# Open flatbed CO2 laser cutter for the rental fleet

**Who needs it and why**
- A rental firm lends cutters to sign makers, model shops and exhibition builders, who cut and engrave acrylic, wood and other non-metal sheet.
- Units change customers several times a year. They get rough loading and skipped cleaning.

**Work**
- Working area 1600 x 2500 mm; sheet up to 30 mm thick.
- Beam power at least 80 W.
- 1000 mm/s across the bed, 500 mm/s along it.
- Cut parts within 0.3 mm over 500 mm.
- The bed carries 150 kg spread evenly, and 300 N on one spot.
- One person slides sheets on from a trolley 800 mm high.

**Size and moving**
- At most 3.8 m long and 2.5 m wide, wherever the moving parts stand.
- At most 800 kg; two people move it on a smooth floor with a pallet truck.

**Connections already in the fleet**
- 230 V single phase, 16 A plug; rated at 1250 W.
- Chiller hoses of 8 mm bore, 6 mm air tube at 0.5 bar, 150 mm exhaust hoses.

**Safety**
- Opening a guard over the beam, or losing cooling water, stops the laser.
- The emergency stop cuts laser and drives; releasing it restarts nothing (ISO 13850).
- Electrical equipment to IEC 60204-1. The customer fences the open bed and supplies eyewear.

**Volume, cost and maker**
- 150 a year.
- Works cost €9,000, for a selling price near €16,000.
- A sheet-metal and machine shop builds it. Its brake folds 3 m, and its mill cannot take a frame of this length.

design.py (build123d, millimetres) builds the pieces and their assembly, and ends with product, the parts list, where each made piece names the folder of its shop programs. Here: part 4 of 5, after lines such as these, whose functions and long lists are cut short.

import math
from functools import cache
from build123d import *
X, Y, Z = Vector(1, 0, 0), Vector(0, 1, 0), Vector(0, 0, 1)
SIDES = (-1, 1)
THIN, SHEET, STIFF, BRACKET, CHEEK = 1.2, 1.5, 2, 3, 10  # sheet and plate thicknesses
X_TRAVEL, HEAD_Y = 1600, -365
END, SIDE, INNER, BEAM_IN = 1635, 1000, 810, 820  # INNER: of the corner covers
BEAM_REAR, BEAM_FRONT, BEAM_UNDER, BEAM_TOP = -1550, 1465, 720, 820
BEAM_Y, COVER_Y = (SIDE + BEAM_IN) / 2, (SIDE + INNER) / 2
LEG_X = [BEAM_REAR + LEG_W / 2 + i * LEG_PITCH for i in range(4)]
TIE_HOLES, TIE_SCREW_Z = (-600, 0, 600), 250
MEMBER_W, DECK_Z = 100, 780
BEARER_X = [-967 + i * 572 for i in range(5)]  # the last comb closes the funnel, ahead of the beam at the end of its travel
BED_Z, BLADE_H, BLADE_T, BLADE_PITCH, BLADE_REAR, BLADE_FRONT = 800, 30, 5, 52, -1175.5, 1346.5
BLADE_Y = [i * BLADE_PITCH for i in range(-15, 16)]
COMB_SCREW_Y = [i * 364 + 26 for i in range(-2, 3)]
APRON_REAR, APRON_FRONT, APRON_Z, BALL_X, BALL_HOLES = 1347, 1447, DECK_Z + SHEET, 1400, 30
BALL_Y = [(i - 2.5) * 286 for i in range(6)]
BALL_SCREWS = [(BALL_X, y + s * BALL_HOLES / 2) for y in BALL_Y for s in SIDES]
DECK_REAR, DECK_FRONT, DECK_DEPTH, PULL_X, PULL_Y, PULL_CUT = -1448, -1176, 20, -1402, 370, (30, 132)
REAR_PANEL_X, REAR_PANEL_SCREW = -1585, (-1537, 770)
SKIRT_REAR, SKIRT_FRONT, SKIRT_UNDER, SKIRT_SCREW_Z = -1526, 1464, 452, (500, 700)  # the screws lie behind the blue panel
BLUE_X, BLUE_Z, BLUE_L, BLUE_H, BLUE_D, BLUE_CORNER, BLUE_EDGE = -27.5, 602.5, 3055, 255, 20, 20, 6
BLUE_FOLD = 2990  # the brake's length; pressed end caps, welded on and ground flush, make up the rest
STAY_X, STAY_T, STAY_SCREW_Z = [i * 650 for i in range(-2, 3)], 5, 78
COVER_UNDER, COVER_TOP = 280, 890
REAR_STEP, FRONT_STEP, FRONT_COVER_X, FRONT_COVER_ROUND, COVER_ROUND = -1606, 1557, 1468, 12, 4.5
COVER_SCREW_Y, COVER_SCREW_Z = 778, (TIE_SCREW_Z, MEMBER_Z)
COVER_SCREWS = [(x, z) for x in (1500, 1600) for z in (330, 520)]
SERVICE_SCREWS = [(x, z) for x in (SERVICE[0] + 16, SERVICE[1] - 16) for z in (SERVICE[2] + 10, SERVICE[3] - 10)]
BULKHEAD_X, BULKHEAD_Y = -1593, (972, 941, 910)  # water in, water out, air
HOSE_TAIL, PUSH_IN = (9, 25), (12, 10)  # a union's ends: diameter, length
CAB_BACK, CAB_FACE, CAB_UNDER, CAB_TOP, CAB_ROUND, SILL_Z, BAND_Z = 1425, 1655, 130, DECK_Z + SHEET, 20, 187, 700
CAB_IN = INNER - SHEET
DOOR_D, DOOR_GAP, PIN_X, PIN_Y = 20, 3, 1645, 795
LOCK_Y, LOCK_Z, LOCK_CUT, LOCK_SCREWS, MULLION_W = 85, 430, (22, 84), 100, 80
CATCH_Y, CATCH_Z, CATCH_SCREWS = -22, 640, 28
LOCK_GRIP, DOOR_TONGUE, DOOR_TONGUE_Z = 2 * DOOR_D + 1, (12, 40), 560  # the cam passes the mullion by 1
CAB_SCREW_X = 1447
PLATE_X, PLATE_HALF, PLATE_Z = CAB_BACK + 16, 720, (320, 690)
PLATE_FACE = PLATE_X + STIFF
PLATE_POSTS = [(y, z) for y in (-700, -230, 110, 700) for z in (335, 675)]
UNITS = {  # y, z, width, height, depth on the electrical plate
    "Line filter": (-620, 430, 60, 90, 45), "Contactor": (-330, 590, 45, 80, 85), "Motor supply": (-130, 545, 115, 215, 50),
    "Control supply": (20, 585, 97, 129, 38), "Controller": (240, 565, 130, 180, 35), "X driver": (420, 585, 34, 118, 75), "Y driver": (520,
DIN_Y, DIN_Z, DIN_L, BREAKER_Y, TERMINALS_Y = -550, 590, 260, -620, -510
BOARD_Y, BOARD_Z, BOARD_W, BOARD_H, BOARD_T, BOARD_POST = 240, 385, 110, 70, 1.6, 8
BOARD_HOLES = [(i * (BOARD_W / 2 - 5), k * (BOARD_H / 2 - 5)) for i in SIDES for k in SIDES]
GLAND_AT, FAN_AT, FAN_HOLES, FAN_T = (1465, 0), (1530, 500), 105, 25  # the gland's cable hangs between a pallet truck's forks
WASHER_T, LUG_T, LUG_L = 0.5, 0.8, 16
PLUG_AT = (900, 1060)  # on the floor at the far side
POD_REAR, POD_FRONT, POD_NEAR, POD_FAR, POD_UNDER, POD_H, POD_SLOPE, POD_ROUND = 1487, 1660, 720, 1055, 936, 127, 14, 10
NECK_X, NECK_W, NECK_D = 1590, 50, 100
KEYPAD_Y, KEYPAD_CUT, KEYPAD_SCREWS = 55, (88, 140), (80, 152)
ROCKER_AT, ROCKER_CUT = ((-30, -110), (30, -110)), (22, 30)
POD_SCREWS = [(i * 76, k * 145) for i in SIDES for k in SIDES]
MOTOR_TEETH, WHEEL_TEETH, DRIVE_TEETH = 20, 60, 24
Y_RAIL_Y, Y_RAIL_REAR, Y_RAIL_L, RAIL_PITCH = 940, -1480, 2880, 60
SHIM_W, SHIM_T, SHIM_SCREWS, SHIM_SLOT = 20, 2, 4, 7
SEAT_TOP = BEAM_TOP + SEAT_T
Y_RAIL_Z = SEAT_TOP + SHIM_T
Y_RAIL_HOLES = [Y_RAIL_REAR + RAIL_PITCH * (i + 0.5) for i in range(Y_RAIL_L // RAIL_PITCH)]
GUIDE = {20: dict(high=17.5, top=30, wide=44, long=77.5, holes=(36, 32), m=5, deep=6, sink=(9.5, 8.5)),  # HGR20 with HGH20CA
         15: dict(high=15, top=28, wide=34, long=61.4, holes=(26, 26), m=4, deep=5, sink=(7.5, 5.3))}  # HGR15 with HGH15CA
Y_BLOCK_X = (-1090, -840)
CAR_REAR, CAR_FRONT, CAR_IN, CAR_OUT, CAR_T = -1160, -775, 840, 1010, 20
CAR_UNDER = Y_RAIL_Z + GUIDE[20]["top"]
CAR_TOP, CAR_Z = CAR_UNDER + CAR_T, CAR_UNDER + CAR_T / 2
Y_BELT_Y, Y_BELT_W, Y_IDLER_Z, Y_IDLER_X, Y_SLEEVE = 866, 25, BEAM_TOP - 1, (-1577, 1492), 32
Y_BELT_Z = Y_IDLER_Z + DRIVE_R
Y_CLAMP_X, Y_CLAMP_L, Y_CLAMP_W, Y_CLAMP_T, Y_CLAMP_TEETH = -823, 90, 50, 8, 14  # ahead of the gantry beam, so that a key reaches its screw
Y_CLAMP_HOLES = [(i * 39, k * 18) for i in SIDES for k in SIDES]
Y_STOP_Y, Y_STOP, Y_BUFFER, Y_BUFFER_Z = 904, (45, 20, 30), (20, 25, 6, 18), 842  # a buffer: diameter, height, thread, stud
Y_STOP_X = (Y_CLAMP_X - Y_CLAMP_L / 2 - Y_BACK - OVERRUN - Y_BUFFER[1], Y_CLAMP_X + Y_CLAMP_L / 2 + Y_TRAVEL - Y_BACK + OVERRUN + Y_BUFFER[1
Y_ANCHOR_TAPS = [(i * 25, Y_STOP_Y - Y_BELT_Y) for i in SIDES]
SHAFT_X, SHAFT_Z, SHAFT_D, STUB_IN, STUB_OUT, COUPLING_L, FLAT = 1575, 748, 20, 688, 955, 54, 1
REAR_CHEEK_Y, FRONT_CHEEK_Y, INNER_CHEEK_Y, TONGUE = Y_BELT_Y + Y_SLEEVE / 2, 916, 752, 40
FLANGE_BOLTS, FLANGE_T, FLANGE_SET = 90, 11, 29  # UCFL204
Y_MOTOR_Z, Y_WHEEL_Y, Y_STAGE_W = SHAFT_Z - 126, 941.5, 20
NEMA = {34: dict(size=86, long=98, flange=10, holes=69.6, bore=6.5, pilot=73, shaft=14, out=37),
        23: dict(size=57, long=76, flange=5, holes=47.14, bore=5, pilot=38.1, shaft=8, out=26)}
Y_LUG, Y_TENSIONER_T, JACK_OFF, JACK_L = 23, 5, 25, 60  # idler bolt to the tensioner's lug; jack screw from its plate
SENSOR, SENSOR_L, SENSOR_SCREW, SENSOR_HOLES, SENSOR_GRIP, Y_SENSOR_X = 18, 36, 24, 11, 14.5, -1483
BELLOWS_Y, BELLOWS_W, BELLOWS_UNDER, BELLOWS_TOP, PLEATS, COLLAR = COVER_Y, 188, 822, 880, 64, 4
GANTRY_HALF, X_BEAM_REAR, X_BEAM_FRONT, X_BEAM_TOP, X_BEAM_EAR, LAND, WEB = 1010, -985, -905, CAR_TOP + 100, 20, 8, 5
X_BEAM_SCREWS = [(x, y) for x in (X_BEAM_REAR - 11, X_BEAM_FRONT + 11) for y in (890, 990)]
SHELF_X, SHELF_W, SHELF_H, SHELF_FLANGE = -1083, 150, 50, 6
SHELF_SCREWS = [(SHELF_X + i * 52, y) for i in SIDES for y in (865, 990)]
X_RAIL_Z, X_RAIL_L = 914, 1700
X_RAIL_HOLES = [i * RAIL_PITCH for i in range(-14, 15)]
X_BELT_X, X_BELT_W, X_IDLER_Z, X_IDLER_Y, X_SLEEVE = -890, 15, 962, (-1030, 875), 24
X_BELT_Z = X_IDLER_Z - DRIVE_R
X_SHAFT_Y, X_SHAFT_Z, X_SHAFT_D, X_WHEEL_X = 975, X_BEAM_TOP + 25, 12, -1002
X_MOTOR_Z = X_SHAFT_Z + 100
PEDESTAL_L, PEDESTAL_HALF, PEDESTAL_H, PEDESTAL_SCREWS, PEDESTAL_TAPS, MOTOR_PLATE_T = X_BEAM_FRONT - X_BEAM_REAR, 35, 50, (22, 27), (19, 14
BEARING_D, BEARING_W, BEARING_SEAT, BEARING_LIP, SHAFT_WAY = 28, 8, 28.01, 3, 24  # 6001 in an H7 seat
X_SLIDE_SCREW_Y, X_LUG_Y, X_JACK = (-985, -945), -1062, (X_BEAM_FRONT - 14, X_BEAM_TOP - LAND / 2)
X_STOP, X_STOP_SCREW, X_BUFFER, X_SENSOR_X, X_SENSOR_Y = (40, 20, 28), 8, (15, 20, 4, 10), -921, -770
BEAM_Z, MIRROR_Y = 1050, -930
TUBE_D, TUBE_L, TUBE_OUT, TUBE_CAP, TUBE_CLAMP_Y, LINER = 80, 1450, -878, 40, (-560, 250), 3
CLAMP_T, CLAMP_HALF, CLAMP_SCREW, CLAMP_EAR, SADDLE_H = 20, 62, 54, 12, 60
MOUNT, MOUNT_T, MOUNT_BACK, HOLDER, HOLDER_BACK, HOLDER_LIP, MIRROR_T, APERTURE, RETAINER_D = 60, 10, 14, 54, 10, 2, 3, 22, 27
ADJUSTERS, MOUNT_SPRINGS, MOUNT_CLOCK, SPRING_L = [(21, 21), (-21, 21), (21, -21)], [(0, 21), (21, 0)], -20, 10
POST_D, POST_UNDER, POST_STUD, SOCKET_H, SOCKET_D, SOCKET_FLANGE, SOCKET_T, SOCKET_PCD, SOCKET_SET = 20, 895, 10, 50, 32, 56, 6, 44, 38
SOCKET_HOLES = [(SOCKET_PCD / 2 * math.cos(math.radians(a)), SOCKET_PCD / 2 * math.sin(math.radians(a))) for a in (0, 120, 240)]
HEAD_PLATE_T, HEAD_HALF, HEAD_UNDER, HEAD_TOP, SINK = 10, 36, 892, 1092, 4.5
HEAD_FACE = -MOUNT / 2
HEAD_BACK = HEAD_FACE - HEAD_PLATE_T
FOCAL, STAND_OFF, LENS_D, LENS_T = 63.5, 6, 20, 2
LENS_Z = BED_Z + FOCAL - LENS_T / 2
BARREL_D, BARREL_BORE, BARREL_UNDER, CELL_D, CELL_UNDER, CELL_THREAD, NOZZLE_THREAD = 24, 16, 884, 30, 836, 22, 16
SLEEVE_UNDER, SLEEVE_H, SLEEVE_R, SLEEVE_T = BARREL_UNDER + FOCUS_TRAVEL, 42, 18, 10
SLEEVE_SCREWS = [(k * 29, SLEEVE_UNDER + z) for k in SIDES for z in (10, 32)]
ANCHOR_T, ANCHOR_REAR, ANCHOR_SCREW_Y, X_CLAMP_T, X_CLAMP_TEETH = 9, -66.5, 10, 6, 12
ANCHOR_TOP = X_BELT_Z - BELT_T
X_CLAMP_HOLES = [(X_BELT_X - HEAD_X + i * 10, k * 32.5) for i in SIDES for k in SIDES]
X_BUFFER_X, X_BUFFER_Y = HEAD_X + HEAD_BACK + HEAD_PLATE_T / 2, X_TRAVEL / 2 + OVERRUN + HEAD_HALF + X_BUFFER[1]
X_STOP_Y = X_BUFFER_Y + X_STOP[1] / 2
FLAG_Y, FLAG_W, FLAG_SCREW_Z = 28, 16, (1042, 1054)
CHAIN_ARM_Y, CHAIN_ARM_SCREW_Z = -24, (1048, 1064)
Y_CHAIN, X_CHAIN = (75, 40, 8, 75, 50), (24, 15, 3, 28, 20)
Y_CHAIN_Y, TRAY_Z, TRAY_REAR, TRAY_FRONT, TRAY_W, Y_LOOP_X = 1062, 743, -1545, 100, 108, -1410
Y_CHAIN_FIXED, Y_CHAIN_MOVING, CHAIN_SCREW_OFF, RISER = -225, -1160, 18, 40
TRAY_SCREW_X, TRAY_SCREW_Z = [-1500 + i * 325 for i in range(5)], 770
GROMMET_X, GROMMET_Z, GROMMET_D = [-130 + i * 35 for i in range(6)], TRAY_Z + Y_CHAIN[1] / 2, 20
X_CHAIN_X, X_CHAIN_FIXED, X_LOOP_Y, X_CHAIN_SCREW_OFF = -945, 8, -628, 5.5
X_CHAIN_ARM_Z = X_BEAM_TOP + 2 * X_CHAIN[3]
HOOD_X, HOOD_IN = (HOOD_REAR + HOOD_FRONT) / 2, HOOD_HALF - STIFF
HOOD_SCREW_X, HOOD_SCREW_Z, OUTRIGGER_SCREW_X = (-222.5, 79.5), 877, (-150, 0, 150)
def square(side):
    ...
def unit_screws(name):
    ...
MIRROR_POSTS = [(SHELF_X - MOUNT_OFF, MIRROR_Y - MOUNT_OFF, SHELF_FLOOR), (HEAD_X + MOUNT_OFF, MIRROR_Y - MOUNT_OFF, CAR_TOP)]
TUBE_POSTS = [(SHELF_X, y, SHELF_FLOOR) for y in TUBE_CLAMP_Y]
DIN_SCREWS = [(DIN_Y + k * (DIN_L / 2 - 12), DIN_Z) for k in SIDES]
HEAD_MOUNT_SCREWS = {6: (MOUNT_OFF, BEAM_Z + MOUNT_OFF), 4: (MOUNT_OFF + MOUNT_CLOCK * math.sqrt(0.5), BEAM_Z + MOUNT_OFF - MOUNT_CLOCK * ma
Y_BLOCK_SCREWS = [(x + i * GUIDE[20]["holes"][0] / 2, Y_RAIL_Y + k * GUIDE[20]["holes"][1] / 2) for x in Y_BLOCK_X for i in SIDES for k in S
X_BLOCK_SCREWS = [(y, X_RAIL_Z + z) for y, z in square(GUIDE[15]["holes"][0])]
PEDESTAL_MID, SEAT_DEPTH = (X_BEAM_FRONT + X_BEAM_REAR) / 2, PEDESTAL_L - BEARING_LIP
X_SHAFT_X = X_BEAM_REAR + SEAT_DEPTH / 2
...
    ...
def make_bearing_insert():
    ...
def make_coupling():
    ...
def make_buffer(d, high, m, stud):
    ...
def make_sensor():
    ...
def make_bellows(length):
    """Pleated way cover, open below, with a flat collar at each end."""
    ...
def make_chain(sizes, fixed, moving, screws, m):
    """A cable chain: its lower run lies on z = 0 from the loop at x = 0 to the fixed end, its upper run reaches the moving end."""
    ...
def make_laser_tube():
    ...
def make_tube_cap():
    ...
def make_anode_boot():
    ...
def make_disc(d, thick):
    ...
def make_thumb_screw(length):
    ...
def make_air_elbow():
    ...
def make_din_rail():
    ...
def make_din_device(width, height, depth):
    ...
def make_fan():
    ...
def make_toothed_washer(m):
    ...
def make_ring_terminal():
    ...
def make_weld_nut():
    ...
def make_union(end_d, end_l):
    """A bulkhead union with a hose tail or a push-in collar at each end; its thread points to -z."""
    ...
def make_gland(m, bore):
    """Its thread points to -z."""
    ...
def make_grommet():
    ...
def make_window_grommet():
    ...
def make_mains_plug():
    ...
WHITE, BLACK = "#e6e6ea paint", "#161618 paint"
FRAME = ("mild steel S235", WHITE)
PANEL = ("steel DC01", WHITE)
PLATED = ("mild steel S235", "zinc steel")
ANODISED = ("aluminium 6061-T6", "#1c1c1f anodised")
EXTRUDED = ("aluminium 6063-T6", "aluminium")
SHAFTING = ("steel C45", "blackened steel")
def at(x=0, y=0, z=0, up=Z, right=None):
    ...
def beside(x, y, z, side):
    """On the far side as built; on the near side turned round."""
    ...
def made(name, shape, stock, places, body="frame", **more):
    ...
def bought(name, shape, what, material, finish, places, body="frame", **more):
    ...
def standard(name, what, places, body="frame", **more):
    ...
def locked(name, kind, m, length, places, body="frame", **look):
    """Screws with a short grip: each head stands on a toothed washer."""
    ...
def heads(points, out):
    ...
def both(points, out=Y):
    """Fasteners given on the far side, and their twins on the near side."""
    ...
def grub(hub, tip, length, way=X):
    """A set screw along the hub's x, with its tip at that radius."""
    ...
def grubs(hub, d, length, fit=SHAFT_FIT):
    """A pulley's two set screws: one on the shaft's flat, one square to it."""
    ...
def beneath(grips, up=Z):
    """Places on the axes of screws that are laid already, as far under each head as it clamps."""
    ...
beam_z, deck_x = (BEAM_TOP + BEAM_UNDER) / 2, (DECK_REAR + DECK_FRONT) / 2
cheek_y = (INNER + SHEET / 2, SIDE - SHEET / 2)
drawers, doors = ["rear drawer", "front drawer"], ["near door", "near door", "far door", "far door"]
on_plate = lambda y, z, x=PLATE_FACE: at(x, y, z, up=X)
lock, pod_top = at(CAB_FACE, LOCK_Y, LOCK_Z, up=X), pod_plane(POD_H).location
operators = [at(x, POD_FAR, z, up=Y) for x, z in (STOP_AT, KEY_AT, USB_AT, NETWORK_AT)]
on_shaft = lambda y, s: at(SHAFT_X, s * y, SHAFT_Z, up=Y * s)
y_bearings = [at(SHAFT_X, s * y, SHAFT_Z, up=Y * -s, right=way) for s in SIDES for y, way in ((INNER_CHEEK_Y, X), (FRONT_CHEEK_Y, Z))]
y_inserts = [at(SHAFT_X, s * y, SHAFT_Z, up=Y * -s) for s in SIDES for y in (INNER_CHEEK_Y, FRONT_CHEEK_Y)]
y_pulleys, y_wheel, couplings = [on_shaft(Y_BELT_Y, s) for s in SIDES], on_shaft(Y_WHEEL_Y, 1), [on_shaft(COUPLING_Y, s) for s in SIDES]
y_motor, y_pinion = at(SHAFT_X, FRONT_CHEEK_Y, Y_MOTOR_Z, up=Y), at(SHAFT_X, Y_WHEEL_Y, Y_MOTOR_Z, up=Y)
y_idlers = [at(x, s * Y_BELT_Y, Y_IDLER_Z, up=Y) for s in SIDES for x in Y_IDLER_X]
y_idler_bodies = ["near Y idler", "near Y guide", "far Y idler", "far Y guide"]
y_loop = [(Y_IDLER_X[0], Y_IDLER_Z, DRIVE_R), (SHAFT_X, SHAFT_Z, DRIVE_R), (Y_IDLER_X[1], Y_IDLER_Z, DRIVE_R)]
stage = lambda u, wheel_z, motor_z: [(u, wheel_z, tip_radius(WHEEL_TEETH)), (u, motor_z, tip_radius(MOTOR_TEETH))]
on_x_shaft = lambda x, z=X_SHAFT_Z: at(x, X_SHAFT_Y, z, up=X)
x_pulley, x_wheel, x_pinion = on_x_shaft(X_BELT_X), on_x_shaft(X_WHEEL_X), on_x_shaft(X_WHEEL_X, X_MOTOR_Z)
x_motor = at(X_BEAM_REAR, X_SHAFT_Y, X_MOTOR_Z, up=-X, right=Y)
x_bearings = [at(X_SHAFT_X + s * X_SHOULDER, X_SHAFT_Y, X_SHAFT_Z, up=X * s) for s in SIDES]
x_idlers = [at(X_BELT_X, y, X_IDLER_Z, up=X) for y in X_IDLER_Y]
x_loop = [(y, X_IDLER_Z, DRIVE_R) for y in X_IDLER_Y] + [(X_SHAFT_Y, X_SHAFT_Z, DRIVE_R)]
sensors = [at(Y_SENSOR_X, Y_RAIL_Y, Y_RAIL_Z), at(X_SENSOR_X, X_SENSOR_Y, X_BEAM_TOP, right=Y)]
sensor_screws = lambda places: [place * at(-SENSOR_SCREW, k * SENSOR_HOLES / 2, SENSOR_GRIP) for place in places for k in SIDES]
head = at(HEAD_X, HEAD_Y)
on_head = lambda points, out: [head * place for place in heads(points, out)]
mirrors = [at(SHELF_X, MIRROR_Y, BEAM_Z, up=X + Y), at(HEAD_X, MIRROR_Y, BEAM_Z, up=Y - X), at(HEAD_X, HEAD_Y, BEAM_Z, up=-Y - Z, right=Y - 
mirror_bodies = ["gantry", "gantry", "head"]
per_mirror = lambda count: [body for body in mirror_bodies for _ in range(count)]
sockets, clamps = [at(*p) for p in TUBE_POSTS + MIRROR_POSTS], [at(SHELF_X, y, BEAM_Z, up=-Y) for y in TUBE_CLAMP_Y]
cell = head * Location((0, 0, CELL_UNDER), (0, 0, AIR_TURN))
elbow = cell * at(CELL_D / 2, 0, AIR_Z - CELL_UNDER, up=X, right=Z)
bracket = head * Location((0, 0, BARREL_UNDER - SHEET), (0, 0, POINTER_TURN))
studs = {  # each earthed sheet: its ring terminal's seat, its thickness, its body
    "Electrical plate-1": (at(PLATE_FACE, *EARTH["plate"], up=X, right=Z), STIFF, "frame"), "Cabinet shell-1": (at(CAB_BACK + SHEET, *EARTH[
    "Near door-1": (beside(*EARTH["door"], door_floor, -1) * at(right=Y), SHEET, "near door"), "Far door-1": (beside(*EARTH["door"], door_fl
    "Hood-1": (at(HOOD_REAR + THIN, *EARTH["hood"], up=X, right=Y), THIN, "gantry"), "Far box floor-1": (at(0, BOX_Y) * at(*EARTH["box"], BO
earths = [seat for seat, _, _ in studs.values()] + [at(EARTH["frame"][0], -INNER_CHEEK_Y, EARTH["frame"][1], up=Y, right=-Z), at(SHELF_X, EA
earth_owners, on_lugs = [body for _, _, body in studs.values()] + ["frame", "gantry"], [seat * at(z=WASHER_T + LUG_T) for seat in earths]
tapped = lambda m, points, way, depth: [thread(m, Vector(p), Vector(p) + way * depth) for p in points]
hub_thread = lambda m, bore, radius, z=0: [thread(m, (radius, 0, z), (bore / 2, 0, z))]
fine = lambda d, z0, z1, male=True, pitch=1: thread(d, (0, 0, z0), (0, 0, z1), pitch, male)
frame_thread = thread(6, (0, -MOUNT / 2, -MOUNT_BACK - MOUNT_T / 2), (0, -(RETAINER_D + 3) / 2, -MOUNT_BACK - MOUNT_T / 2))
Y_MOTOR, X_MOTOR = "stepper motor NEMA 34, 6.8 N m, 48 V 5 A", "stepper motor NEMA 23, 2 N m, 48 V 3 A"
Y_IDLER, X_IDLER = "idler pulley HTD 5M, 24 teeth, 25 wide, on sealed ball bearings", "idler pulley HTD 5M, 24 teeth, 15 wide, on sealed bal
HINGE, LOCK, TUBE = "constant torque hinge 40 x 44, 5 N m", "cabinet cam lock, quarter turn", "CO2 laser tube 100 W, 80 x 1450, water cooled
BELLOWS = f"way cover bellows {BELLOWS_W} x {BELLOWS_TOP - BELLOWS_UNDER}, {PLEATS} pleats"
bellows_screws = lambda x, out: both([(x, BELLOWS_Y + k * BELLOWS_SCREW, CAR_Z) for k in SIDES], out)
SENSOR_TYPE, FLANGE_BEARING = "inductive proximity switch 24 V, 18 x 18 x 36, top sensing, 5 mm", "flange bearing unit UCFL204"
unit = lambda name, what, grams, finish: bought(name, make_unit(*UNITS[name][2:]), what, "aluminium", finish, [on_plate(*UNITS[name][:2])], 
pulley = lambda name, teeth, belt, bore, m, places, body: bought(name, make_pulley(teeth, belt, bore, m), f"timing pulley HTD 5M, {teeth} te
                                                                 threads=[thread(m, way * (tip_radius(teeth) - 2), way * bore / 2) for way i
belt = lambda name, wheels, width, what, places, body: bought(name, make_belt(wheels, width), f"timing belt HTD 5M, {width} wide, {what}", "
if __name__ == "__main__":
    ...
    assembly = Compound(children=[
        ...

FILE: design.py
        *made("Blade comb", make_blade_comb(), (FRAME[0], BLACK), [at(x, 0, BEAM_UNDER) for x in BEARER_X]),  # Blade comb
        *standard("Comb screw", "ISO7380 M5x16", heads([(x, y, BEAM_UNDER + BRACKET) for x in BEARER_X for y in COMB_SCREW_Y], Z)),  # Comb screw
        *made("Blade", make_blade(), ("aluminium 6063-T6", ANODISED[1]), [at(BLADE_REAR, y, BED_Z - BLADE_H) for y in BLADE_Y]),  # Blade
        *made("Apron", make_apron(), PANEL, [at(0, 0, APRON_Z)]),  # Apron
        *bought("Loading ball", make_ball_unit(), "ball transfer unit 16, flanged", "steel", "zinc steel", [at(BALL_X, y, APRON_Z + STIFF) for y in BALL_Y]),  # Loading ball
        *standard("Apron screw", "ISO7380 M4x16", heads([(x, y, APRON_Z + STIFF + SHEET) for x, y in BALL_SCREWS], Z), finish="zinc steel"),  # Apron screw
        *made("Rear deck", make_rear_deck(), PANEL, [at(deck_x, 0, DECK_Z)]),  # Rear deck

        *bought("Recessed pull", make_recessed_pull(), "snap-in recessed pull 140 x 38", "ABS", "#2c4058 plastic", [at(PULL_X, s * PULL_Y, DECK_Z) for s in SIDES]),  # Recessed pull
        *made("Rear panel", make_rear_panel(), PANEL, [at()]),  # Rear panel
        *standard("Rear panel screw", "ISO7380 M5x16", heads([(BEAM_REAR - THIN, y, TIE_SCREW_Z) for y in TIE_HOLES], -X)),  # Rear panel screw
        *standard("Rear panel top screw", "ISO7380 M4x12", both([(*REAR_PANEL_SCREW, DECK_Z + THIN)], Z), finish="zinc steel"),  # Rear panel top screw

        *made("Near skirt", make_near_skirt(), PANEL, [at(0, -SIDE)]),  # Near skirt
        *made("Far skirt", make_far_skirt(), PANEL, [at(0, SIDE)]),  # Far skirt
        *standard("Skirt screw", "ISO7380 M4x12", both([(x, SIDE + SHEET, z) for x in LEG_X for z in SKIRT_SCREW_Z]), finish="zinc steel"),  # Skirt screw
        *made("Blue panel", make_blue_panel(), ("steel DC01", "#1c348c paint"), [beside(BLUE_X, SIDE + SHEET, BLUE_Z, s) for s in SIDES]),  # Blue panel
        *made("Blue panel cap", make_blue_panel_cap(), ("steel DC01", "#1c348c paint"), [at(BLUE_X + k * BLUE_FOLD / 2, s * (SIDE + SHEET), BLUE_Z, up=Y * s, right=X * k) for s in SIDES for k in SIDES]),  # Blue panel cap
        *made("Blue panel stay", make_blue_panel_stay(), ("mild steel S235", "#1c348c paint"), [beside(BLUE_X + x, SIDE + SHEET, BLUE_Z, s) for s in SIDES for x in STAY_X]),  # Blue panel stay
        *locked("Blue panel screw", "ISO4762", 5, 8, both([(BLUE_X + x, SIDE, BLUE_Z + k * STAY_SCREW_Z) for x in STAY_X for k in SIDES], -Y)),  # Blue panel screw

        *made("Rear cover cheek", make_rear_cover_cheek(), PANEL, [at(0, s * y) for s in SIDES for y in cheek_y]),  # Rear cover cheek
        *made("Near rear cover band", make_near_rear_cover_band(), PANEL, [at(0, -COVER_Y)]),  # Near rear cover band
        *made("Far rear cover band", make_far_rear_cover_band(), PANEL, [at(0, COVER_Y)]),  # Far rear cover band
        *made("Rear cover back", make_rear_cover_back(), PANEL, [beside(BEAM_REAR - SHEET / 2, COVER_Y, 0, s) for s in SIDES]),  # Rear cover back
        *made("Rear cover step", make_rear_cover_step(), PANEL, [at(REAR_STEP, s * COVER_Y) for s in SIDES]),  # Rear cover step
        *standard("Rear cover screw", "ISO7380 M5x16", both([(REAR_COVER_X, COVER_SCREW_Y, z) for z in COVER_SCREW_Z], -X)),  # Rear cover screw
        *bought("Water union", make_union(*HOSE_TAIL), "bulkhead union M16 x 1.5 with 8 mm hose tails", "brass", "brass", [at(BULKHEAD_X, y, COVER_UNDER, up=-Z) for y in BULKHEAD_Y[:2]], threads=[fine(16, 0, -14, pitch=1.5)]),  # Water union
        *bought("Air union", make_union(*PUSH_IN), "push-in bulkhead union M16 x 1.5 for 6 mm tube", "brass", "nickel", [at(BULKHEAD_X, BULKHEAD_Y[2], COVER_UNDER, up=-Z)], threads=[fine(16, 0, -14, pitch=1.5)]),  # Air union
        *bought("Bulkhead nut", make_weld_nut(), "hexagon weld nut DIN 929 M16 x 1.5", "mild steel S235", "steel", [at(BULKHEAD_X, y, COVER_UNDER + SHEET) for y in BULKHEAD_Y], threads=[fine(16, 0, 13, False, pitch=1.5)]),  # Bulkhead nut
        *made("Front cover inner cheek", make_front_cover_inner_cheek(), PANEL, [at(0, s * cheek_y[0]) for s in SIDES]),  # Front cover inner cheek
        *made("Front cover outer cheek", make_front_cover_outer_cheek(), PANEL, [at(0, -cheek_y[1])]),  # Front cover outer cheek
        *made("Service cheek", make_service_cheek(), PANEL, [at(0, cheek_y[1])]),  # Service cheek
        *made("Service hatch", make_service_hatch(), PANEL, [at(0, SIDE)]),  # Service hatch
        *standard("Service screw", "TAPPING 4.2x9.5", heads([(x, SIDE + SHEET, z) for x, z in SERVICE_SCREWS], Y)),  # Service screw
        *made("Near front cover band", make_near_front_cover_band(), PANEL, [at(0, -COVER_Y)]),  # Near front cover band
        *made("Far front cover band", make_far_front_cover_band(), PANEL, [at(0, COVER_Y)]),  # Far front cover band
        *made("Front cover back", make_front_cover_back(), PANEL, [at(FRONT_COVER_X, s * COVER_Y) for s in SIDES]),  # Front cover back
        *made("Front cover step", make_front_cover_step(), PANEL, [at(FRONT_STEP, s * COVER_Y, right=-X) for s in SIDES]),  # Front cover step
        *standard("Front cover screw", "TAPPING 4.2x9.5", both([(x, CAB_IN, z) for x, z in COVER_SCREWS], -Y)),  # Front cover screw

        *made("Pod neck", make_pod_neck(), FRAME, [at(NECK_X, COVER_Y, COVER_TOP)]),  # Pod neck
        *made("Pod floor", make_pod_floor(), PANEL, [POD_FLOOR.location]),  # Pod floor
        *made("Pod shell", make_pod_shell(), PANEL, [at()]),  # Pod shell
        *made("Pod near cheek", make_pod_near_cheek(), PANEL, [at(0, POD_NEAR + SHEET / 2)]),  # Pod near cheek
        *made("Pod far cheek", make_pod_far_cheek(), PANEL, [at(0, POD_FAR - SHEET / 2)]),  # Pod far cheek
        *standard("Pod screw", "TAPPING 4.2x9.5", [POD_FLOOR.location * at(u, v, up=-Z) for u, v in POD_SCREWS]),  # Pod screw
        *bought("Keypad", make_keypad(), "display keypad 5 V for a DSP laser controller", "ABS", "#9fb2c8 plastic", [pod_top * at(0, KEYPAD_Y)], grams=300,
                threads=tapped(3, [(i * KEYPAD_SCREWS[0] / 2, k * KEYPAD_SCREWS[1] / 2, 0) for i in SIDES for k in SIDES], Z, 5.2)),  # Keypad
        *standard("Keypad screw", "ISO7380 M3x6", [pod_top * at(i * KEYPAD_SCREWS[0] / 2, KEYPAD_Y + k * KEYPAD_SCREWS[1] / 2, -SHEET, up=-Z) for i in SIDES for k in SIDES]),  # Keypad screw
        *bought("Rocker switch", make_rocker_switch(), "snap-in rocker switch 250 V 16 A, 30 x 22", "PA6", "black plastic", [pod_top * at(u, v) for u, v in ROCKER_AT]),  # Rocker switch
        *bought("Stop button", make_operator(True), "emergency stop button 22 mm, 250 V 6 A, normally closed", "PA6", "red plastic", operators[:1], threads=[fine(22, 0, -16)]),  # Stop button
        *bought("Key switch", make_operator(False), "key switch 22 mm, 250 V 6 A", "PA6", "chrome", operators[1:2], threads=[fine(22, 0, -16)]),  # Key switch
        *bought("USB socket", make_data_socket(12.5, 5.1), "panel feed-through 22 mm, USB 2.0 type A", "PA6", "black plastic", operators[2:3], threads=[fine(22, 0, -16)]),  # USB socket
        *bought("Network socket", make_data_socket(11.9, 10.5), "panel feed-through 22 mm, RJ45", "PA6", "black plastic", operators[3:], threads=[fine(22, 0, -16)]),  # Network socket
        *bought("Switch nut", make_ring(22, 28, 6), "ring nut M22 x 1", "PA6", "black plastic", [place * at(z=-SHEET, up=-Z) for place in operators], threads=[fine(22, 0, 6, False)]),  # Switch nut

        *made("Cabinet shell", make_cabinet_shell(), PANEL, [at()]),  # Cabinet shell
        *made("Cabinet side", make_cabinet_side(), PANEL, [at(0, s * (INNER - SHEET / 2)) for s in SIDES]),  # Cabinet side
        *bought("Window grommet", make_window_grommet(), "edge grommet for 1.5 sheet", "rubber", "black rubber", [at(0, CAB_IN)]),  # Window grommet
        *made("Mullion", make_mullion(), PANEL, [at(DOOR_BACK)]),  # Mullion
        *standard("Cabinet screw", "ISO4762 M5x16", heads([(CAB_BACK + SHEET, y, TIE_SCREW_Z) for y in TIE_HOLES], X) + heads([(CAB_SCREW_X, y, BEAM_UNDER - SHEET) for y in TIE_HOLES], -Z)),  # Cabinet screw
        *made("Cabinet top", make_cabinet_top(), PANEL, [at()]),  # Cabinet top
        *made("Near door", make_near_door(), PANEL, [at(CAB_FACE, 0, DOOR_Z)], "near door"),  # Near door
        *made("Door tongue", make_door_tongue(), PANEL, [at(DOOR_BACK + 0.5, -DOOR_GAP / 2, DOOR_TONGUE_Z)], "near door"),  # Door tongue
        *made("Far door", make_far_door(), PANEL, [at(CAB_FACE, 0, DOOR_Z)], "far door"),  # Far door
        *made("Door pin", make_door_pin(), FRAME, [at(PIN_X, s * PIN_Y, DOOR_Z + k * DOOR_HALF, up=Z * k) for s in SIDES for k in SIDES], doors),  # Door pin
        *bought("Lock body", make_lock_body(), LOCK, "zinc", "chrome", [lock], "far door", threads=tapped(4, [(0, k * LOCK_SCREWS / 2, 0) for k in SIDES], Z, 7.5)),  # Lock body
        *bought("Lock spindle", make_lock_spindle(), LOCK, "zinc", "chrome", [lock * at(0, LOCK_SPINDLE_Z)], "lock", threads=tapped(5, [(0, 0, -LOCK_GRIP - BRACKET)], Z, 12)),  # Lock spindle
        *standard("Lock screw", "ISO7380 M4x8", [lock * at(0, k * LOCK_SCREWS / 2, -SHEET, up=-Z) for k in SIDES], "far door"),  # Lock screw
        *made("Lock cam", make_lock_cam(), PLATED, [lock * at(0, LOCK_SPINDLE_Z, -LOCK_GRIP - BRACKET, right=-X)], "lock"),  # Lock cam
        *standard("Cam screw", "ISO7380 M5x10", [lock * at(0, LOCK_SPINDLE_Z, -LOCK_GRIP - BRACKET, up=-Z)], "lock"),  # Cam screw
        *bought("Door catch", make_door_catch(), "magnetic door catch 40 N", "PA6", "white plastic", [at(DOOR_BACK, CATCH_Y, CATCH_Z, up=X)], threads=tapped(3, [(0, k * CATCH_SCREWS / 2, 0) for k in SIDES], Z, 9)),  # Door catch
        *standard("Catch screw", "ISO7380 M3x8", heads([(DOOR_BACK - SHEET, CATCH_Y, CATCH_Z + k * CATCH_SCREWS / 2) for k in SIDES], -X)),  # Catch screw

        *standard("Plate standoff", "STANDOFF M5x16", [on_plate(y, z, CAB_BACK) for y, z in PLATE_POSTS]),  # Plate standoff
        *made("Electrical plate", make_electrical_plate(), ("galvanised steel DX51D", "zinc steel"), [at(PLATE_X)]),  # Electrical plate
        *standard("Plate screw", "ISO7380 M5x10", [on_plate(y, z) for y, z in PLATE_POSTS]),  # Plate screw
        *unit("Line filter", "mains line filter 250 V 10 A", 300, "zinc steel"),  # Line filter
        *unit("Contactor", "contactor 230 V 12 A, coil 24 V, with a normally open auxiliary contact", 350, "grey plastic"),  # Contactor
        *unit("Motor supply", "switching power supply 230 V to 48 V 10 A", 1100, "aluminium"),  # Motor supply
        *unit("Control supply", "switching power supply 230 V to 24 V 3 A", 400, "aluminium"),  # Control supply
        *unit("Controller", "DSP laser controller 24 V 2 A, with USB and network ports", 650, "dark grey paint"),  # Controller
        *unit("X driver", "microstepping driver 48 V 4.2 A", 280, "black paint"),  # X driver
        *unit("Y driver", "microstepping driver 48 V 7.2 A", 550, "black paint"),  # Y driver
        *bought("DIN rail", make_din_rail(), "top-hat rail 35 x 7.5 x 260", "steel", "zinc steel", [on_plate(DIN_Y, DIN_Z)]),  # DIN rail
        *locked("Unit screw", "ISO7380", 4, 8, [on_plate(y, z, PLATE_FACE + STIFF) for name in UNITS for y, z in unit_screws(name)] + [on_plate(y, z, PLATE_FACE + 1) for y, z in DIN_SCREWS]),  # Unit screw
        *standard("Unit nut", "CLINCH M4", heads([(PLATE_X, y, z) for y, z in [p for name in UNITS for p in unit_screws(name)] + DIN_SCREWS], -X)),  # Unit nut
        *bought("Breaker", make_din_device(36, 82, 72), "circuit breaker and main switch, 2 poles, 230 V C10, with rail clip", "PA6", "white plastic", [on_plate(BREAKER_Y, DIN_Z)], grams=220),  # Breaker
        *bought("Terminal row", make_din_device(90, 60, 48), "terminal blocks 4 mm2, 14 ways, with rail clip", "PA6", "grey plastic", [on_plate(TERMINALS_Y, DIN_Z)], grams=180),  # Terminal row
        *standard("Board standoff", "STANDOFF M3x8", [on_plate(BOARD_Y + u, BOARD_Z + v, PLATE_X) for u, v in BOARD_HOLES]),  # Board standoff
        *made("Interlock board", make_interlock_board(), ("FR4", "green"), [on_plate(BOARD_Y, BOARD_Z, PLATE_X + BOARD_POST)]),  # Interlock board
        *standard("Board screw", "ISO7380 M3x6", [on_plate(BOARD_Y + u, BOARD_Z + v, PLATE_X + BOARD_POST + BOARD_T) for u, v in BOARD_HOLES]),  # Board screw
        *standard("Earth stud", "STUD M5x16", [seat * at(z=-t) for seat, t, _ in studs.values()], earth_owners),  # Earth stud
        *bought("Earth washer", make_toothed_washer(5), "toothed lock washer DIN 6797 A M5", "spring steel", "zinc steel", earths, earth_owners),  # Earth washer
        *bought("Earth terminal", make_ring_terminal(), "crimp ring terminal M5, 2.5 mm2", "copper", "tin", [seat * at(z=WASHER_T) for seat in earths], earth_owners),  # Earth terminal
        *standard("Earth nut", "ISO4032 M5", on_lugs[:len(studs)], earth_owners),  # Earth nut
        *standard("Earth screw", "ISO4762 M5x8", on_lugs[len(studs):], earth_owners[len(studs):]),  # Earth screw
        *bought("Mains gland", make_gland(20, 9), "cable gland M20 x 1.5 with strain relief", "PA6", "black plastic", [at(*GLAND_AT, CAB_UNDER, up=-Z)], threads=[fine(20, 0, -14, pitch=1.5)]),  # Mains gland
        *standard("Gland nut", "ISO4035 M20x1.5", [at(*GLAND_AT, CAB_UNDER + SHEET)]),  # Gland nut
        *bought("Cabinet fan", make_fan(), "fan 24 V 3 W, 120 x 25", "PA6", "black plastic", [at(*FAN_AT, CAB_UNDER + SHEET)]),  # Cabinet fan
        *standard("Fan screw", "ISO7380 M4x35", heads([(FAN_AT[0] + u, FAN_AT[1] + v, CAB_UNDER) for u, v in square(FAN_HOLES)], -Z)),  # Fan screw
        *standard("Fan nut", "ISO10511 M4", beneath({"Fan screw": SHEET + FAN_T}, -Z)),  # Fan nut
        *bought("Mains plug", make_mains_plug(), "mains plug 230 V 16 A, three pins", "PA6", "black plastic", [at(*PLUG_AT, 28, up=X)], grams=130),  # Mains plug

        *made("Rail shim", make_rail_shim(), ("steel DC01", "zinc steel"), [beside(x + (SHIM_SCREWS - 1) * RAIL_PITCH / 2, Y_RAIL_Y, SEAT_TOP, s) for s in SIDES for x in Y_RAIL_HOLES[::SHIM_SCREWS]]),  # Rail shim
        *bought("Y rail", make_guide_rail(20, Y_RAIL_REAR, Y_RAIL_REAR + Y_RAIL_L, Y_RAIL_HOLES), "linear guide rail HGR20 x 2880", "steel", "steel", [at(0, s * Y_RAIL_Y, Y_RAIL_Z) for s in SIDES], grams=6400),  # Y rail
        *standard("Y rail screw", "ISO4762 M5x16", both([(x, Y_RAIL_Y, Y_RAIL_Z + GUIDE[20]["high"] - GUIDE[20]["sink"][1]) for x in Y_RAIL_HOLES], Z)),  # Y rail screw
        *bought("Y block", make_guide_block(20), "linear guide ball block HGH20CA", "steel", "steel", [at(x, s * Y_RAIL_Y, Y_RAIL_Z) for s in SIDES for x in Y_BLOCK_X], "gantry", grams=300, threads=tapped(5, block_holes(20), -Z, GUIDE[20]["deep"])),  # Y block
        *bought("Y buffer", make_buffer(*Y_BUFFER), "rubber buffer 20 x 25 with M6 stud", "rubber", "black rubber", [at(x, s * Y_STOP_Y, Y_BUFFER_Z, up=X * -k) for s in SIDES for x, k in zip(Y_STOP_X, SIDES)],
                threads=[fine(6, 0, -Y_BUFFER[3])]),  # Y buffer
        *made("Switch shim", make_switch_shim(), ("steel DC01", "zinc steel"), [at(Y_SENSOR_X, Y_RAIL_Y, SEAT_TOP)]),  # Switch shim
        *bought("Home switch", make_sensor(), SENSOR_TYPE, "PBT", "orange plastic", sensors, ["frame", "gantry"]),  # Home switch
        *standard("Home switch screw", "ISO4762 M3x20", sensor_screws(sensors), ["frame", "frame", "gantry", "gantry"]),  # Home switch screw
        *bought("Shaft bearing", make_flange_bearing(), FLANGE_BEARING, "cast iron", "#35608a paint", y_bearings, grams=380),  # Shaft bearing
        *bought("Shaft bearing insert", make_bearing_insert(), FLANGE_BEARING, "steel", "steel", y_inserts, "Y shaft", threads=hub_thread(5, SHAFT_D, 14.5, FLANGE_SET)),  # Shaft bearing insert
        *standard("Shaft bearing bolt", "ISO4762 M10x22", [place * at(k * FLANGE_BOLTS / 2, 0, FLANGE_T) for place in y_bearings for k in SIDES]),  # Shaft bearing bolt
        *standard("Insert set screw", "ISO4026 M5x5", [grub(place * at(z=FLANGE_SET), (SHAFT_D - SHAFT_FIT) / 2, 5) for place in y_inserts], "Y shaft"),  # Insert set screw
        *made("Stub shaft", make_stub_shaft(), SHAFTING, [on_shaft(STUB_IN, s) for s in SIDES], "Y shaft"),  # Stub shaft
        *made("Cross shaft", make_cross_shaft(), (SHAFTING[0], "steel"), [on_shaft(0, 1)], "Y shaft"),  # Cross shaft
        *bought("Coupling", make_coupling(), "rigid shaft coupling 20 to 20", "steel", "blackened steel", couplings, "Y shaft", threads=[t for k in SIDES for t in hub_thread(6, SHAFT_D, 20, k * COUPLING_L / 4)]),  # Coupling
        *standard("Coupling set screw", "ISO4026 M6x10", [grub(place * at(z=k * COUPLING_L / 4), tip, 10) for place in couplings for k, tip in zip(SIDES, (DIMPLE_TIP, SHAFT_D / 2 - FLAT))], "Y shaft"),  # Coupling set screw
        *pulley("Y drive pulley", DRIVE_TEETH, Y_BELT_W, SHAFT_D, 6, y_pulleys, "Y shaft"),  # Y drive pulley
        *pulley("Y reducer pulley", WHEEL_TEETH, Y_STAGE_W, SHAFT_D, 6, [y_wheel], "Y shaft"),  # Y reducer pulley
        *standard("Y pulley set screw", "ISO4026 M6x6", [screw for place in y_pulleys + [y_wheel] for screw in grubs(place, SHAFT_D, 6)], "Y shaft"),  # Y pulley set screw
        *bought("Y motor", make_stepper(34), Y_MOTOR, "steel", "black paint", [y_motor], grams=2900),  # Y motor
        *bought("Y motor shaft", make_stepper_shaft(34), Y_MOTOR, "steel", "steel", [y_motor], "Y rotor", grams=150),  # Y motor shaft
        *standard("Y motor screw", "ISO4762 M6x30", [y_motor * at(u, v, CHEEK) for u, v in square(NEMA[34]["holes"])]),  # Y motor screw
        *standard("Y motor nut", "ISO10511 M6", beneath({"Y motor screw": CHEEK + NEMA[34]["flange"]}, -Z)),  # Y motor nut
        *pulley("Y motor pulley", MOTOR_TEETH, Y_STAGE_W, NEMA[34]["shaft"], 5, [y_pinion], "Y rotor"),  # Y motor pulley
        *standard("Y motor set screw", "ISO4026 M5x6", grubs(y_pinion, NEMA[34]["shaft"], 6, 0.01), "Y rotor"),  # Y motor set screw
        *belt("Y reducer belt", stage(SHAFT_X, SHAFT_Z, Y_MOTOR_Z), Y_STAGE_W, "460 long", [at(0, Y_WHEEL_Y, up=-Y)], "frame"),  # Y reducer belt
        *bought("Y idler", make_pulley(DRIVE_TEETH, Y_BELT_W, 15.1), Y_IDLER, "aluminium", "aluminium", y_idlers, y_idler_bodies),  # Y idler
        *bought("Y idler sleeve", make_idler_sleeve(Y_SLEEVE), Y_IDLER, "steel", "steel", y_idlers),  # Y idler sleeve
        *made("Y idler spacer", make_y_idler_spacer(), PLATED, both([(Y_IDLER_X[1], REAR_CHEEK_Y, Y_IDLER_Z)])),  # Y idler spacer
        *standard("Y guide bolt", "ISO4762 M8x80", both([(Y_IDLER_X[1], Y_BELT_Y - Y_SLEEVE / 2, Y_IDLER_Z)], -Y)),  # Y guide bolt
        *made("Y tensioner", make_y_tensioner(), PLATED, [at(Y_IDLER_X[0], s * (REAR_CHEEK_Y + CHEEK), Y_IDLER_Z, up=Z * s) for s in SIDES]),  # Y tensioner
        *standard("Y idler bolt", "ISO4762 M8x60", both([(Y_IDLER_X[0], Y_BELT_Y - Y_SLEEVE / 2, Y_IDLER_Z)], -Y)),  # Y idler bolt
        *standard("Y idler nut", "ISO10511 M8", both([(Y_IDLER_X[0], REAR_CHEEK_Y + CHEEK + Y_TENSIONER_T, Y_IDLER_Z)])),  # Y idler nut
        *standard("Y jack screw", f"ISO4017 M5x{JACK_L}", both([(BEAM_REAR - JACK_L, REAR_CHEEK_Y + CHEEK + JACK_OFF, Y_IDLER_Z)], -X)),  # Y jack screw
        *belt("Y belt", y_loop, Y_BELT_W, "steel cords, 6430 long", [at(0, s * Y_BELT_Y, up=-Y) for s in SIDES], "frame"),  # Y belt
        *made("Chain tray", make_chain_tray(), PANEL, [at(0, SIDE)]),  # Chain tray
        *standard("Tray screw", "ISO7380 M5x16", heads([(x, SIDE + STIFF, TRAY_SCREW_Z) for x in TRAY_SCREW_X], Y)),  # Tray screw
        *bought("Grommet", make_grommet(), "grommet 20 / 14", "rubber", "black rubber", heads([(x, SIDE, GROMMET_Z) for x in GROMMET_X], Y)),  # Grommet
        *bought("Y chain", make_chain(Y_CHAIN, Y_CHAIN_FIXED - Y_LOOP_X, Y_CHAIN_MOVING - Y_LOOP_X, [(0, k * CHAIN_SCREW_OFF) for k in SIDES], 4), "cable chain 25 x 57, R75, with end brackets", "PA6", "black plastic",
                [at(Y_LOOP_X, Y_CHAIN_Y, TRAY_Z)]),  # Y chain
        *standard("Y chain screw", "ISO7380 M4x8", heads([(Y_CHAIN_FIXED, Y_CHAIN_Y + k * CHAIN_SCREW_OFF, TRAY_Z + 2) for k in SIDES], Z)),  # Y chain screw
        *standard("Tray nut", "CLINCH M4", beneath({"Y chain screw": 2 + STIFF}, -Z)),  # Tray nut
        *made("Bellows frame", make_bellows_frame(), (PANEL[0], BLACK), [at(x, s * BELLOWS_Y, right=way) for s in SIDES for x, way in ((REAR_STEP, X), (FRONT_STEP, -X))]),  # Bellows frame
        *standard("Bellows frame screw", "TAPPING 4.2x9.5", bellows_screws(REAR_STEP + STIFF, X) + bellows_screws(FRONT_STEP - STIFF, -X)),  # Bellows frame screw
        *bought("Rear bellows", make_bellows(CAR_REAR - BRACKET - REAR_STEP - STIFF), f"{BELLOWS}, drawn closed", "fabric", "#141416 fabric", [at(REAR_STEP + STIFF, s * BELLOWS_Y) for s in SIDES]),  # Rear bellows
        *bought("Front bellows", make_bellows(FRONT_STEP - STIFF - CAR_FRONT - BRACKET), f"{BELLOWS}, drawn open", "fabric", "#141416 fabric", [at(CAR_FRONT + BRACKET, s * BELLOWS_Y) for s in SIDES]),  # Front bellows

        *made("Near carriage", make_near_carriage(), (ANODISED[0], "aluminium"), [at(z=CAR_UNDER)], "gantry"),  # Near carriage
        *made("Far carriage", make_far_carriage(), (ANODISED[0], "aluminium"), [at(z=CAR_UNDER)], "gantry"),  # Far carriage
        *standard("Y block screw", "ISO4762 M5x20", both([(x, y, CAR_TOP - CAR_SINK) for x, y in Y_BLOCK_SCREWS], Z), "gantry"),  # Y block screw
        *made("Y belt anchor", make_y_belt_anchor(), (ANODISED[0], "aluminium"), [beside(Y_CLAMP_X, Y_BELT_Y, CAR_UNDER - Y_ANCHOR_H, s) for s in SIDES], "gantry"),  # Y belt anchor
        *standard("Y anchor screw", "ISO4762 M5x25", both([(Y_CLAMP_X + u, Y_BELT_Y + v, CAR_TOP - CAR_SINK) for u, v in Y_ANCHOR_TAPS], Z), "gantry"),  # Y anchor screw
        *made("Y belt clamp", make_y_belt_clamp(), (ANODISED[0], "aluminium"), [at(Y_CLAMP_X, s * Y_BELT_Y, Y_BELT_Z) for s in SIDES], "gantry"),  # Y belt clamp
        *standard("Y clamp screw", "ISO4762 M5x45", both([(Y_CLAMP_X + u, Y_BELT_Y + v, CAR_TOP - CAR_SINK) for u, v in Y_CLAMP_HOLES], Z), "gantry"),  # Y clamp screw
        *made("Bellows plate", make_bellows_plate(), ("mild steel S235", BLACK), [beside(x, BELLOWS_Y, 0, s) for s in SIDES for x in (CAR_REAR - BRACKET / 2, CAR_FRONT + BRACKET / 2)], "gantry"),  # Bellows plate
        *locked("Bellows plate screw", "ISO7380", 4, 10, bellows_screws(CAR_REAR - BRACKET, -X) + bellows_screws(CAR_FRONT + BRACKET, X), "gantry"),  # Bellows plate screw
        *made("Outrigger", make_outrigger(), FRAME, [beside(HOOD_X, 0, 0, s) for s in SIDES], "gantry"),  # Outrigger
        *locked("Outrigger screw", "ISO4762", 5, 12, both([(HOOD_X + x, CAR_OUT + BRACKET, CAR_Z) for x in OUTRIGGER_SCREW_X]), "gantry"),  # Outrigger screw
        *made("Chain riser", make_chain_riser(), FRAME, [at(Y_CHAIN_MOVING, Y_CHAIN_Y, OUTRIGGER_Z + RISER / 2)], "gantry"),  # Chain riser
        *standard("Riser screw", "ISO4762 M4x50", heads([(Y_CHAIN_MOVING, Y_CHAIN_Y + k * CHAIN_SCREW_OFF, OUTRIGGER_Z + RISER + 2) for k in SIDES], Z), "gantry"),  # Riser screw
        *standard("Riser nut", "CLINCH M4", beneath({"Riser screw": 2 + RISER + BRACKET}, -Z), "gantry"),  # Riser nut
        *made("Gantry beam", make_gantry_beam(), EXTRUDED, [at()], "gantry"),  # Gantry beam
        *made("Tube shelf", make_tube_shelf(), EXTRUDED, [at()], "gantry"),  # Tube shelf
        *standard("Gantry screw", "ISO4762 M6x20", both([(x, y, CAR_TOP + LAND) for x, y in X_BEAM_SCREWS + SHELF_SCREWS], Z), "gantry"),  # Gantry screw

        *bought("X rail", make_guide_rail(15, -X_RAIL_L / 2, X_RAIL_L / 2, X_RAIL_HOLES), f"linear guide rail HGR15 x {X_RAIL_L}", "steel", "steel", [at(X_BEAM_FRONT, 0, X_RAIL_Z, up=X)], "gantry", grams=2500),  # X rail
        *standard("X rail screw", "ISO4762 M4x16", heads([(X_BEAM_FRONT + GUIDE[15]["high"] - GUIDE[15]["sink"][1], y, X_RAIL_Z) for y in X_RAIL_HOLES], X), "gantry"),  # X rail screw
        *bought("X block", make_guide_block(15), "linear guide ball block HGH15CA", "steel", "steel", [at(X_BEAM_FRONT, HEAD_Y, X_RAIL_Z, up=X)], "head", grams=180, threads=tapped(4, block_holes(15), -Z, GUIDE[15]["deep"])),  # X block
        *made("X stop", make_x_stop(), (ANODISED[0], "aluminium"), [at(X_BEAM_FRONT, s * X_STOP_Y, X_RAIL_Z) for s in SIDES], "gantry"),  # X stop
        *standard("X stop screw", "ISO4762 M5x50", both([(X_BEAM_FRONT + X_STOP[0], X_STOP_Y, X_RAIL_Z + k * X_STOP_SCREW) for k in SIDES], X), "gantry"),  # X stop screw
        *bought("X buffer", make_buffer(*X_BUFFER), "rubber buffer 15 x 20 with M4 stud", "rubber", "black rubber", both([(X_BUFFER_X, X_BUFFER_Y, X_RAIL_Z)], -Y), "gantry", threads=[fine(4, 0, -X_BUFFER[3], pitch=0.7)]),  # X buffer

        *made("Bearing pedestal", make_bearing_pedestal(), (ANODISED[0], "aluminium"), [at(PEDESTAL_MID, X_SHAFT_Y, X_SHAFT_Z, up=-X)], "gantry"),  # Bearing pedestal
        *standard("Pedestal screw", "ISO4762 M5x60", heads([(x, X_SHAFT_Y + k * PEDESTAL_SCREWS[1], X_BEAM_TOP + PEDESTAL_H) for x in PEDESTAL_X for k in SIDES], Z), "gantry"),  # Pedestal screw
        *bought("Bearing outer ring", make_ring(17.7, BEARING_D, BEARING_W), "BEARING 6001", "steel", "steel", x_bearings, "gantry"),  # Bearing outer ring
        *bought("Bearing inner ring", make_ring(X_SHAFT_D, 17.1, BEARING_W), "BEARING 6001", "steel", "steel", x_bearings, "X shaft"),  # Bearing inner ring
        *made("Countershaft", make_countershaft(), SHAFTING, [on_x_shaft(X_SHAFT_X)], "X shaft"),  # Countershaft
        *pulley("X drive pulley", DRIVE_TEETH, X_BELT_W, X_SHAFT_D, 5, [x_pulley], "X shaft"),  # X drive pulley
        *pulley("X reducer pulley", WHEEL_TEETH, X_BELT_W, X_SHAFT_D, 5, [x_wheel], "X shaft"),  # X reducer pulley
        *made("X motor plate", make_x_motor_plate(), PLATED, [at(X_BEAM_REAR, X_SHAFT_Y, X_SHAFT_Z)], "gantry"),  # X motor plate
        *standard("X motor plate screw", "ISO7380 M4x16", heads([(X_BEAM_REAR - MOTOR_PLATE_T, X_SHAFT_Y + k * PEDESTAL_TAPS[0], X_SHAFT_Z + PEDESTAL_TAPS[1]) for k in SIDES], -X), "gantry"),  # X motor plate screw
        *bought("X motor", make_stepper(23), X_MOTOR, "steel", "black paint", [x_motor], "gantry", grams=1050),  # X motor
        *bought("X motor shaft", make_stepper_shaft(23), X_MOTOR, "steel", "steel", [x_motor], "X rotor", grams=40),  # X motor shaft
        *standard("X motor screw", "ISO7380 M4x16", [x_motor * at(u, v, MOTOR_PLATE_T) for u, v in square(NEMA[23]["holes"])], "gantry"),  # X motor screw
        *standard("X motor nut", "ISO10511 M4", beneath({"X motor screw": MOTOR_PLATE_T + NEMA[23]["flange"]}, -Z), "gantry"),  # X motor nut
        *pulley("X motor pulley", MOTOR_TEETH, X_BELT_W, NEMA[23]["shaft"], 5, [x_pinion], "X rotor"),  # X motor pulley
        *standard("X pulley set screw", "ISO4026 M5x8", grubs(x_pulley, X_SHAFT_D, 8) + grubs(x_wheel, X_SHAFT_D, 8) + grubs(x_pinion, NEMA[23]["shaft"], 8, 0.01), ["X shaft"] * 4 + ["X rotor"] * 2),  # X pulley set screw
        *belt("X reducer belt", stage(X_SHAFT_Y, X_SHAFT_Z, X_MOTOR_Z), X_BELT_W, "410 long", [at(X_WHEEL_X, up=X)], "gantry"),  # X reducer belt
        *bought("X idler", make_pulley(DRIVE_TEETH, X_BELT_W, 15.1), X_IDLER, "aluminium", "aluminium", x_idlers, ["X idler", "X guide"]),  # X idler
        *bought("X idler sleeve", make_idler_sleeve(X_SLEEVE), X_IDLER, "steel", "steel", x_idlers, "gantry"),  # X idler sleeve
        *made("X idler spacer", make_x_idler_spacer(), PLATED, [at(X_BEAM_FRONT, X_IDLER_Y[1], X_IDLER_Z, up=X)], "gantry"),  # X idler spacer
        *made("X tensioner", make_x_tensioner(), PLATED, [at(X_BEAM_FRONT, 0, X_IDLER_Z)], "gantry"),  # X tensioner
        *locked("X tensioner screw", "ISO7380", 5, 12, heads([(X_BEAM_FRONT + BRACKET, y, X_IDLER_Z) for y in X_SLIDE_SCREW_Y], X), "gantry"),  # X tensioner screw
        *standard("X idler bolt", "ISO4762 M8x35", [place * at(z=X_SLEEVE / 2) for place in x_idlers], "gantry"),  # X idler bolt
        *standard("X idler nut", "ISO4032 M8", [at(X_BEAM_FRONT, X_IDLER_Y[0], X_IDLER_Z, up=-X)], "gantry"),  # X idler nut
        *standard("X jack screw", f"ISO4017 M5x{JACK_L}", [at(X_JACK[0], -GANTRY_HALF - JACK_L, X_JACK[1], up=-Y)], "gantry"),  # X jack screw
        *belt("X belt", x_loop, X_BELT_W, "steel cords, 4140 long", [at(X_BELT_X, up=X)], "gantry"),  # X belt
        *bought("X chain", make_chain(X_CHAIN, X_CHAIN_FIXED - X_LOOP_Y, HEAD_Y + CHAIN_ARM_Y - X_LOOP_Y, [(k * X_CHAIN_SCREW_OFF, 0) for k in SIDES], 3), "cable chain 10 x 18, R28, with end brackets", "PA6", "black plastic",
                [at(X_CHAIN_X, X_LOOP_Y, X_BEAM_TOP, right=Y)], "gantry"),  # X chain
        *standard("X chain screw", "ISO7380 M3x8", heads([(X_CHAIN_X, y + k * X_CHAIN_SCREW_OFF, z + 2) for y, z in ((X_CHAIN_FIXED, X_BEAM_TOP), (HEAD_Y + CHAIN_ARM_Y, X_CHAIN_ARM_Z)) for k in SIDES], Z),
                  ["gantry", "gantry", "head", "head"]),  # X chain screw

        *made("Post socket", make_post_socket(), ANODISED, sockets, "gantry"),  # Post socket
        *standard("Socket screw", "ISO4762 M4x12", [place * at(u, v, SOCKET_T) for place in sockets for u, v in SOCKET_HOLES], "gantry"),  # Socket screw
        *standard("Socket set screw", "ISO4026 M5x8", [grub(place * at(z=SOCKET_SET), POST_D / 2 - 0.03, 8) for place in sockets], "gantry"),  # Socket set screw
        *made("Tube post", make_tube_post(), ANODISED, [at(x, y, BEAM_Z - SADDLE_H) for x, y, _ in TUBE_POSTS], "gantry", threads=[fine(6, 2, POST_STUD)]),  # Tube post
        *made("Mirror post", make_mirror_post(), ANODISED, [at(x, y, BEAM_Z - MOUNT / 2) for x, y, _ in MIRROR_POSTS], "gantry", threads=[fine(6, 2, POST_STUD)]),  # Mirror post
        *made("Tube saddle", make_tube_saddle(), ANODISED, clamps, "gantry", threads=tapped(6, [(0, -SADDLE_H, 0)], Y, POST_STUD + 1.5)),  # Tube saddle
        *made("Tube strap", make_tube_strap(), ANODISED, clamps, "gantry"),  # Tube strap
        *standard("Strap screw", "ISO4762 M5x25", [place * at(k * CLAMP_SCREW, CLAMP_GAP + CLAMP_EAR, up=Y) for place in clamps for k in SIDES], "gantry"),  # Strap screw
        *bought("Tube liner", make_ring(TUBE_D, TUBE_D + 2 * LINER, 40), "rubber band 80 x 3 x 40", "rubber", "yellow rubber", [place * at(z=-20) for place in clamps], "gantry"),  # Tube liner
        *bought("Laser tube", make_laser_tube(), TUBE, "glass", "clear", [at(SHELF_X, TUBE_OUT, BEAM_Z, up=Y, right=Z)], "gantry", grams=2900),  # Laser tube
        *bought("Tube end cap", make_tube_cap(), TUBE, "aluminium", "gold", [at(SHELF_X, TUBE_OUT + TUBE_CAP, BEAM_Z, up=-Y), at(SHELF_X, TUBE_OUT + TUBE_L - TUBE_CAP, BEAM_Z, up=Y)], "gantry"),  # Tube end cap
        *bought("Anode boot", make_anode_boot(), "high-voltage boot 40 kV for a 36 end cap", "silicone", "red silicone", [at(SHELF_X, TUBE_OUT + TUBE_L - TUBE_CAP, BEAM_Z, up=Y)], "gantry"),  # Anode boot
        *made("Mirror frame", make_mirror_frame(), ANODISED, mirrors, mirror_bodies, threads=[frame_thread]),  # Mirror frame
        *made("Mirror holder", make_mirror_holder(), ANODISED, mirrors, mirror_bodies, threads=[fine(RETAINER_D, -HOLDER_BACK, -2, False)]),  # Mirror holder
        *bought("Mirror", make_disc(25, MIRROR_T), "molybdenum mirror 25 x 3", "steel", "chrome", [place * at(z=-MIRROR_T) for place in mirrors], mirror_bodies),  # Mirror
        *made("Mirror retainer", make_mirror_retainer(), ("brass C360", "brass"), [place * at(z=-MIRROR_T, up=-Z) for place in mirrors], mirror_bodies, threads=[fine(RETAINER_D, 0, 8)]),  # Mirror retainer
        *bought("Mirror adjuster", make_thumb_screw(25), "knurled thumb screw M5 x 25", "brass", "brass", [place * at(u, v, -HOLDER_BACK, up=-Z) for place in mirrors for u, v in ADJUSTERS], per_mirror(3),
                threads=[fine(5, 0, 25, pitch=0.8)]),  # Mirror adjuster
        *standard("Adjuster nut", "ISO4035 M5", [place * at(u, v, -MOUNT_BACK - MOUNT_T, up=-Z) for place in mirrors for u, v in ADJUSTERS], per_mirror(3)),  # Adjuster nut
        *made("Mirror spring", make_mirror_spring(), ("spring steel", "steel"), [place * at(u, v, -MOUNT_BACK - MOUNT_T, up=-Z) for place in mirrors for u, v in MOUNT_SPRINGS], per_mirror(2)),  # Mirror spring
        *standard("Spring screw", "ISO4762 M4x30", [place * at(u, v, -MOUNT_BACK - MOUNT_T - SPRING_L, up=-Z) for place in mirrors for u, v in MOUNT_SPRINGS], per_mirror(2)),  # Spring screw

        *made("Head plate", make_head_plate(), ANODISED, [head], "head"),  # Head plate
        *standard("X block screw", "ISO4762 M4x10", on_head([(HEAD_FACE - SINK, y, z) for y, z in X_BLOCK_SCREWS], X), "head"),  # X block screw
        *made("X belt anchor", make_x_belt_anchor(), ANODISED, [head * at(z=ANCHOR_TOP)], "head"),  # X belt anchor
        *standard("Anchor screw", "ISO4762 M4x16", on_head([(HEAD_FACE - SINK, k * ANCHOR_SCREW_Y, ANCHOR_TOP - ANCHOR_T / 2) for k in SIDES], X), "head"),  # Anchor screw
        *made("X belt clamp", make_x_belt_clamp(), (ANODISED[0], "aluminium"), [head * at(z=X_BELT_Z)], "head"),  # X belt clamp
        *standard("X clamp screw", "ISO4762 M3x16", on_head([(u, v, X_BELT_Z + X_CLAMP_T) for u, v in X_CLAMP_HOLES], Z), "head"),  # X clamp screw
        *made("Chain arm", make_chain_arm(), PLATED, [head * at(0, CHAIN_ARM_Y)], "head"),  # Chain arm
        *locked("Chain arm screw", "ISO7380", 4, 12, on_head([(HEAD_BACK - BRACKET, CHAIN_ARM_Y, z) for z in CHAIN_ARM_SCREW_Z], -X), "head"),  # Chain arm screw
        *made("Home flag", make_home_flag(), PLATED, [head * at(0, FLAG_Y)], "head"),  # Home flag
        *locked("Flag screw", "ISO7380", 4, 10, on_head([(HEAD_BACK - STIFF, FLAG_Y, z) for z in FLAG_SCREW_Z], -X), "head"),  # Flag screw
        *standard("Head mirror screw", "ISO4762 M6x20", on_head([(HEAD_BACK, *HEAD_MOUNT_SCREWS[6])], -X), "head"),  # Head mirror screw
        *standard("Head mirror lock screw", "ISO4762 M4x20", on_head([(HEAD_BACK, *HEAD_MOUNT_SCREWS[4])], -X), "head"),  # Head mirror lock screw
        *made("Barrel sleeve", make_barrel_sleeve(), ANODISED, [head * at(z=SLEEVE_UNDER)], "head"),  # Barrel sleeve
        *standard("Sleeve screw", "ISO4762 M4x18", on_head([(HEAD_FACE + SLEEVE_T, y, z) for y, z in SLEEVE_SCREWS], X), "head"),  # Sleeve screw
        *bought("Focus screw", make_thumb_screw(12), "knurled thumb screw M5 x 12", "brass", "brass", on_head([((BARREL_D - BARREL_FIT) / 2, 0, SLEEVE_UNDER + SLEEVE_H / 2)], X), "head", threads=[fine(5, 0, 12, pitch=0.8)]),  # Focus screw
        *made("Lens barrel", make_lens_barrel(), ANODISED, [head * at(z=BARREL_UNDER)], "barrel", threads=[fine(CELL_THREAD, -SPIGOT, -2)]),  # Lens barrel
        *made("Lens cell", make_lens_cell(), ANODISED, [cell], "barrel", threads=[fine(CELL_THREAD, CELL_L, CELL_SEAT + 2, False), fine(NOZZLE_THREAD, 0, SPIGOT, False)]),  # Lens cell
        *bought("Lens", make_disc(LENS_D, LENS_T), "zinc selenide lens 20, focal length 63.5", "glass", "clear", [head * at(z=LENS_Z)], "barrel"),  # Lens
        *standard("Lens seal", "ORING 17x1.5", [head * at(z=LENS_Z + LENS_T + 0.62)], "barrel"),  # Lens seal
        *made("Lens ring", make_lens_ring(), ("brass C360", "brass"), [head * at(z=LENS_Z + LENS_T + 1.24)], "barrel", threads=[fine(CELL_THREAD, 0, 5)]),  # Lens ring
        *made("Nozzle", make_nozzle(), ANODISED, [cell], "barrel", threads=[fine(NOZZLE_THREAD, 2, 8)]),  # Nozzle
        *bought("Air elbow", make_air_elbow(), "push-in elbow M5 to 6", "PA6", "black plastic", [elbow], "barrel", threads=[fine(5, 0, -5, pitch=0.8)]),  # Air elbow
        *made("Pointer bracket", make_pointer_bracket(), ("steel DC01", "zinc steel"), [bracket], "barrel"),  # Pointer bracket
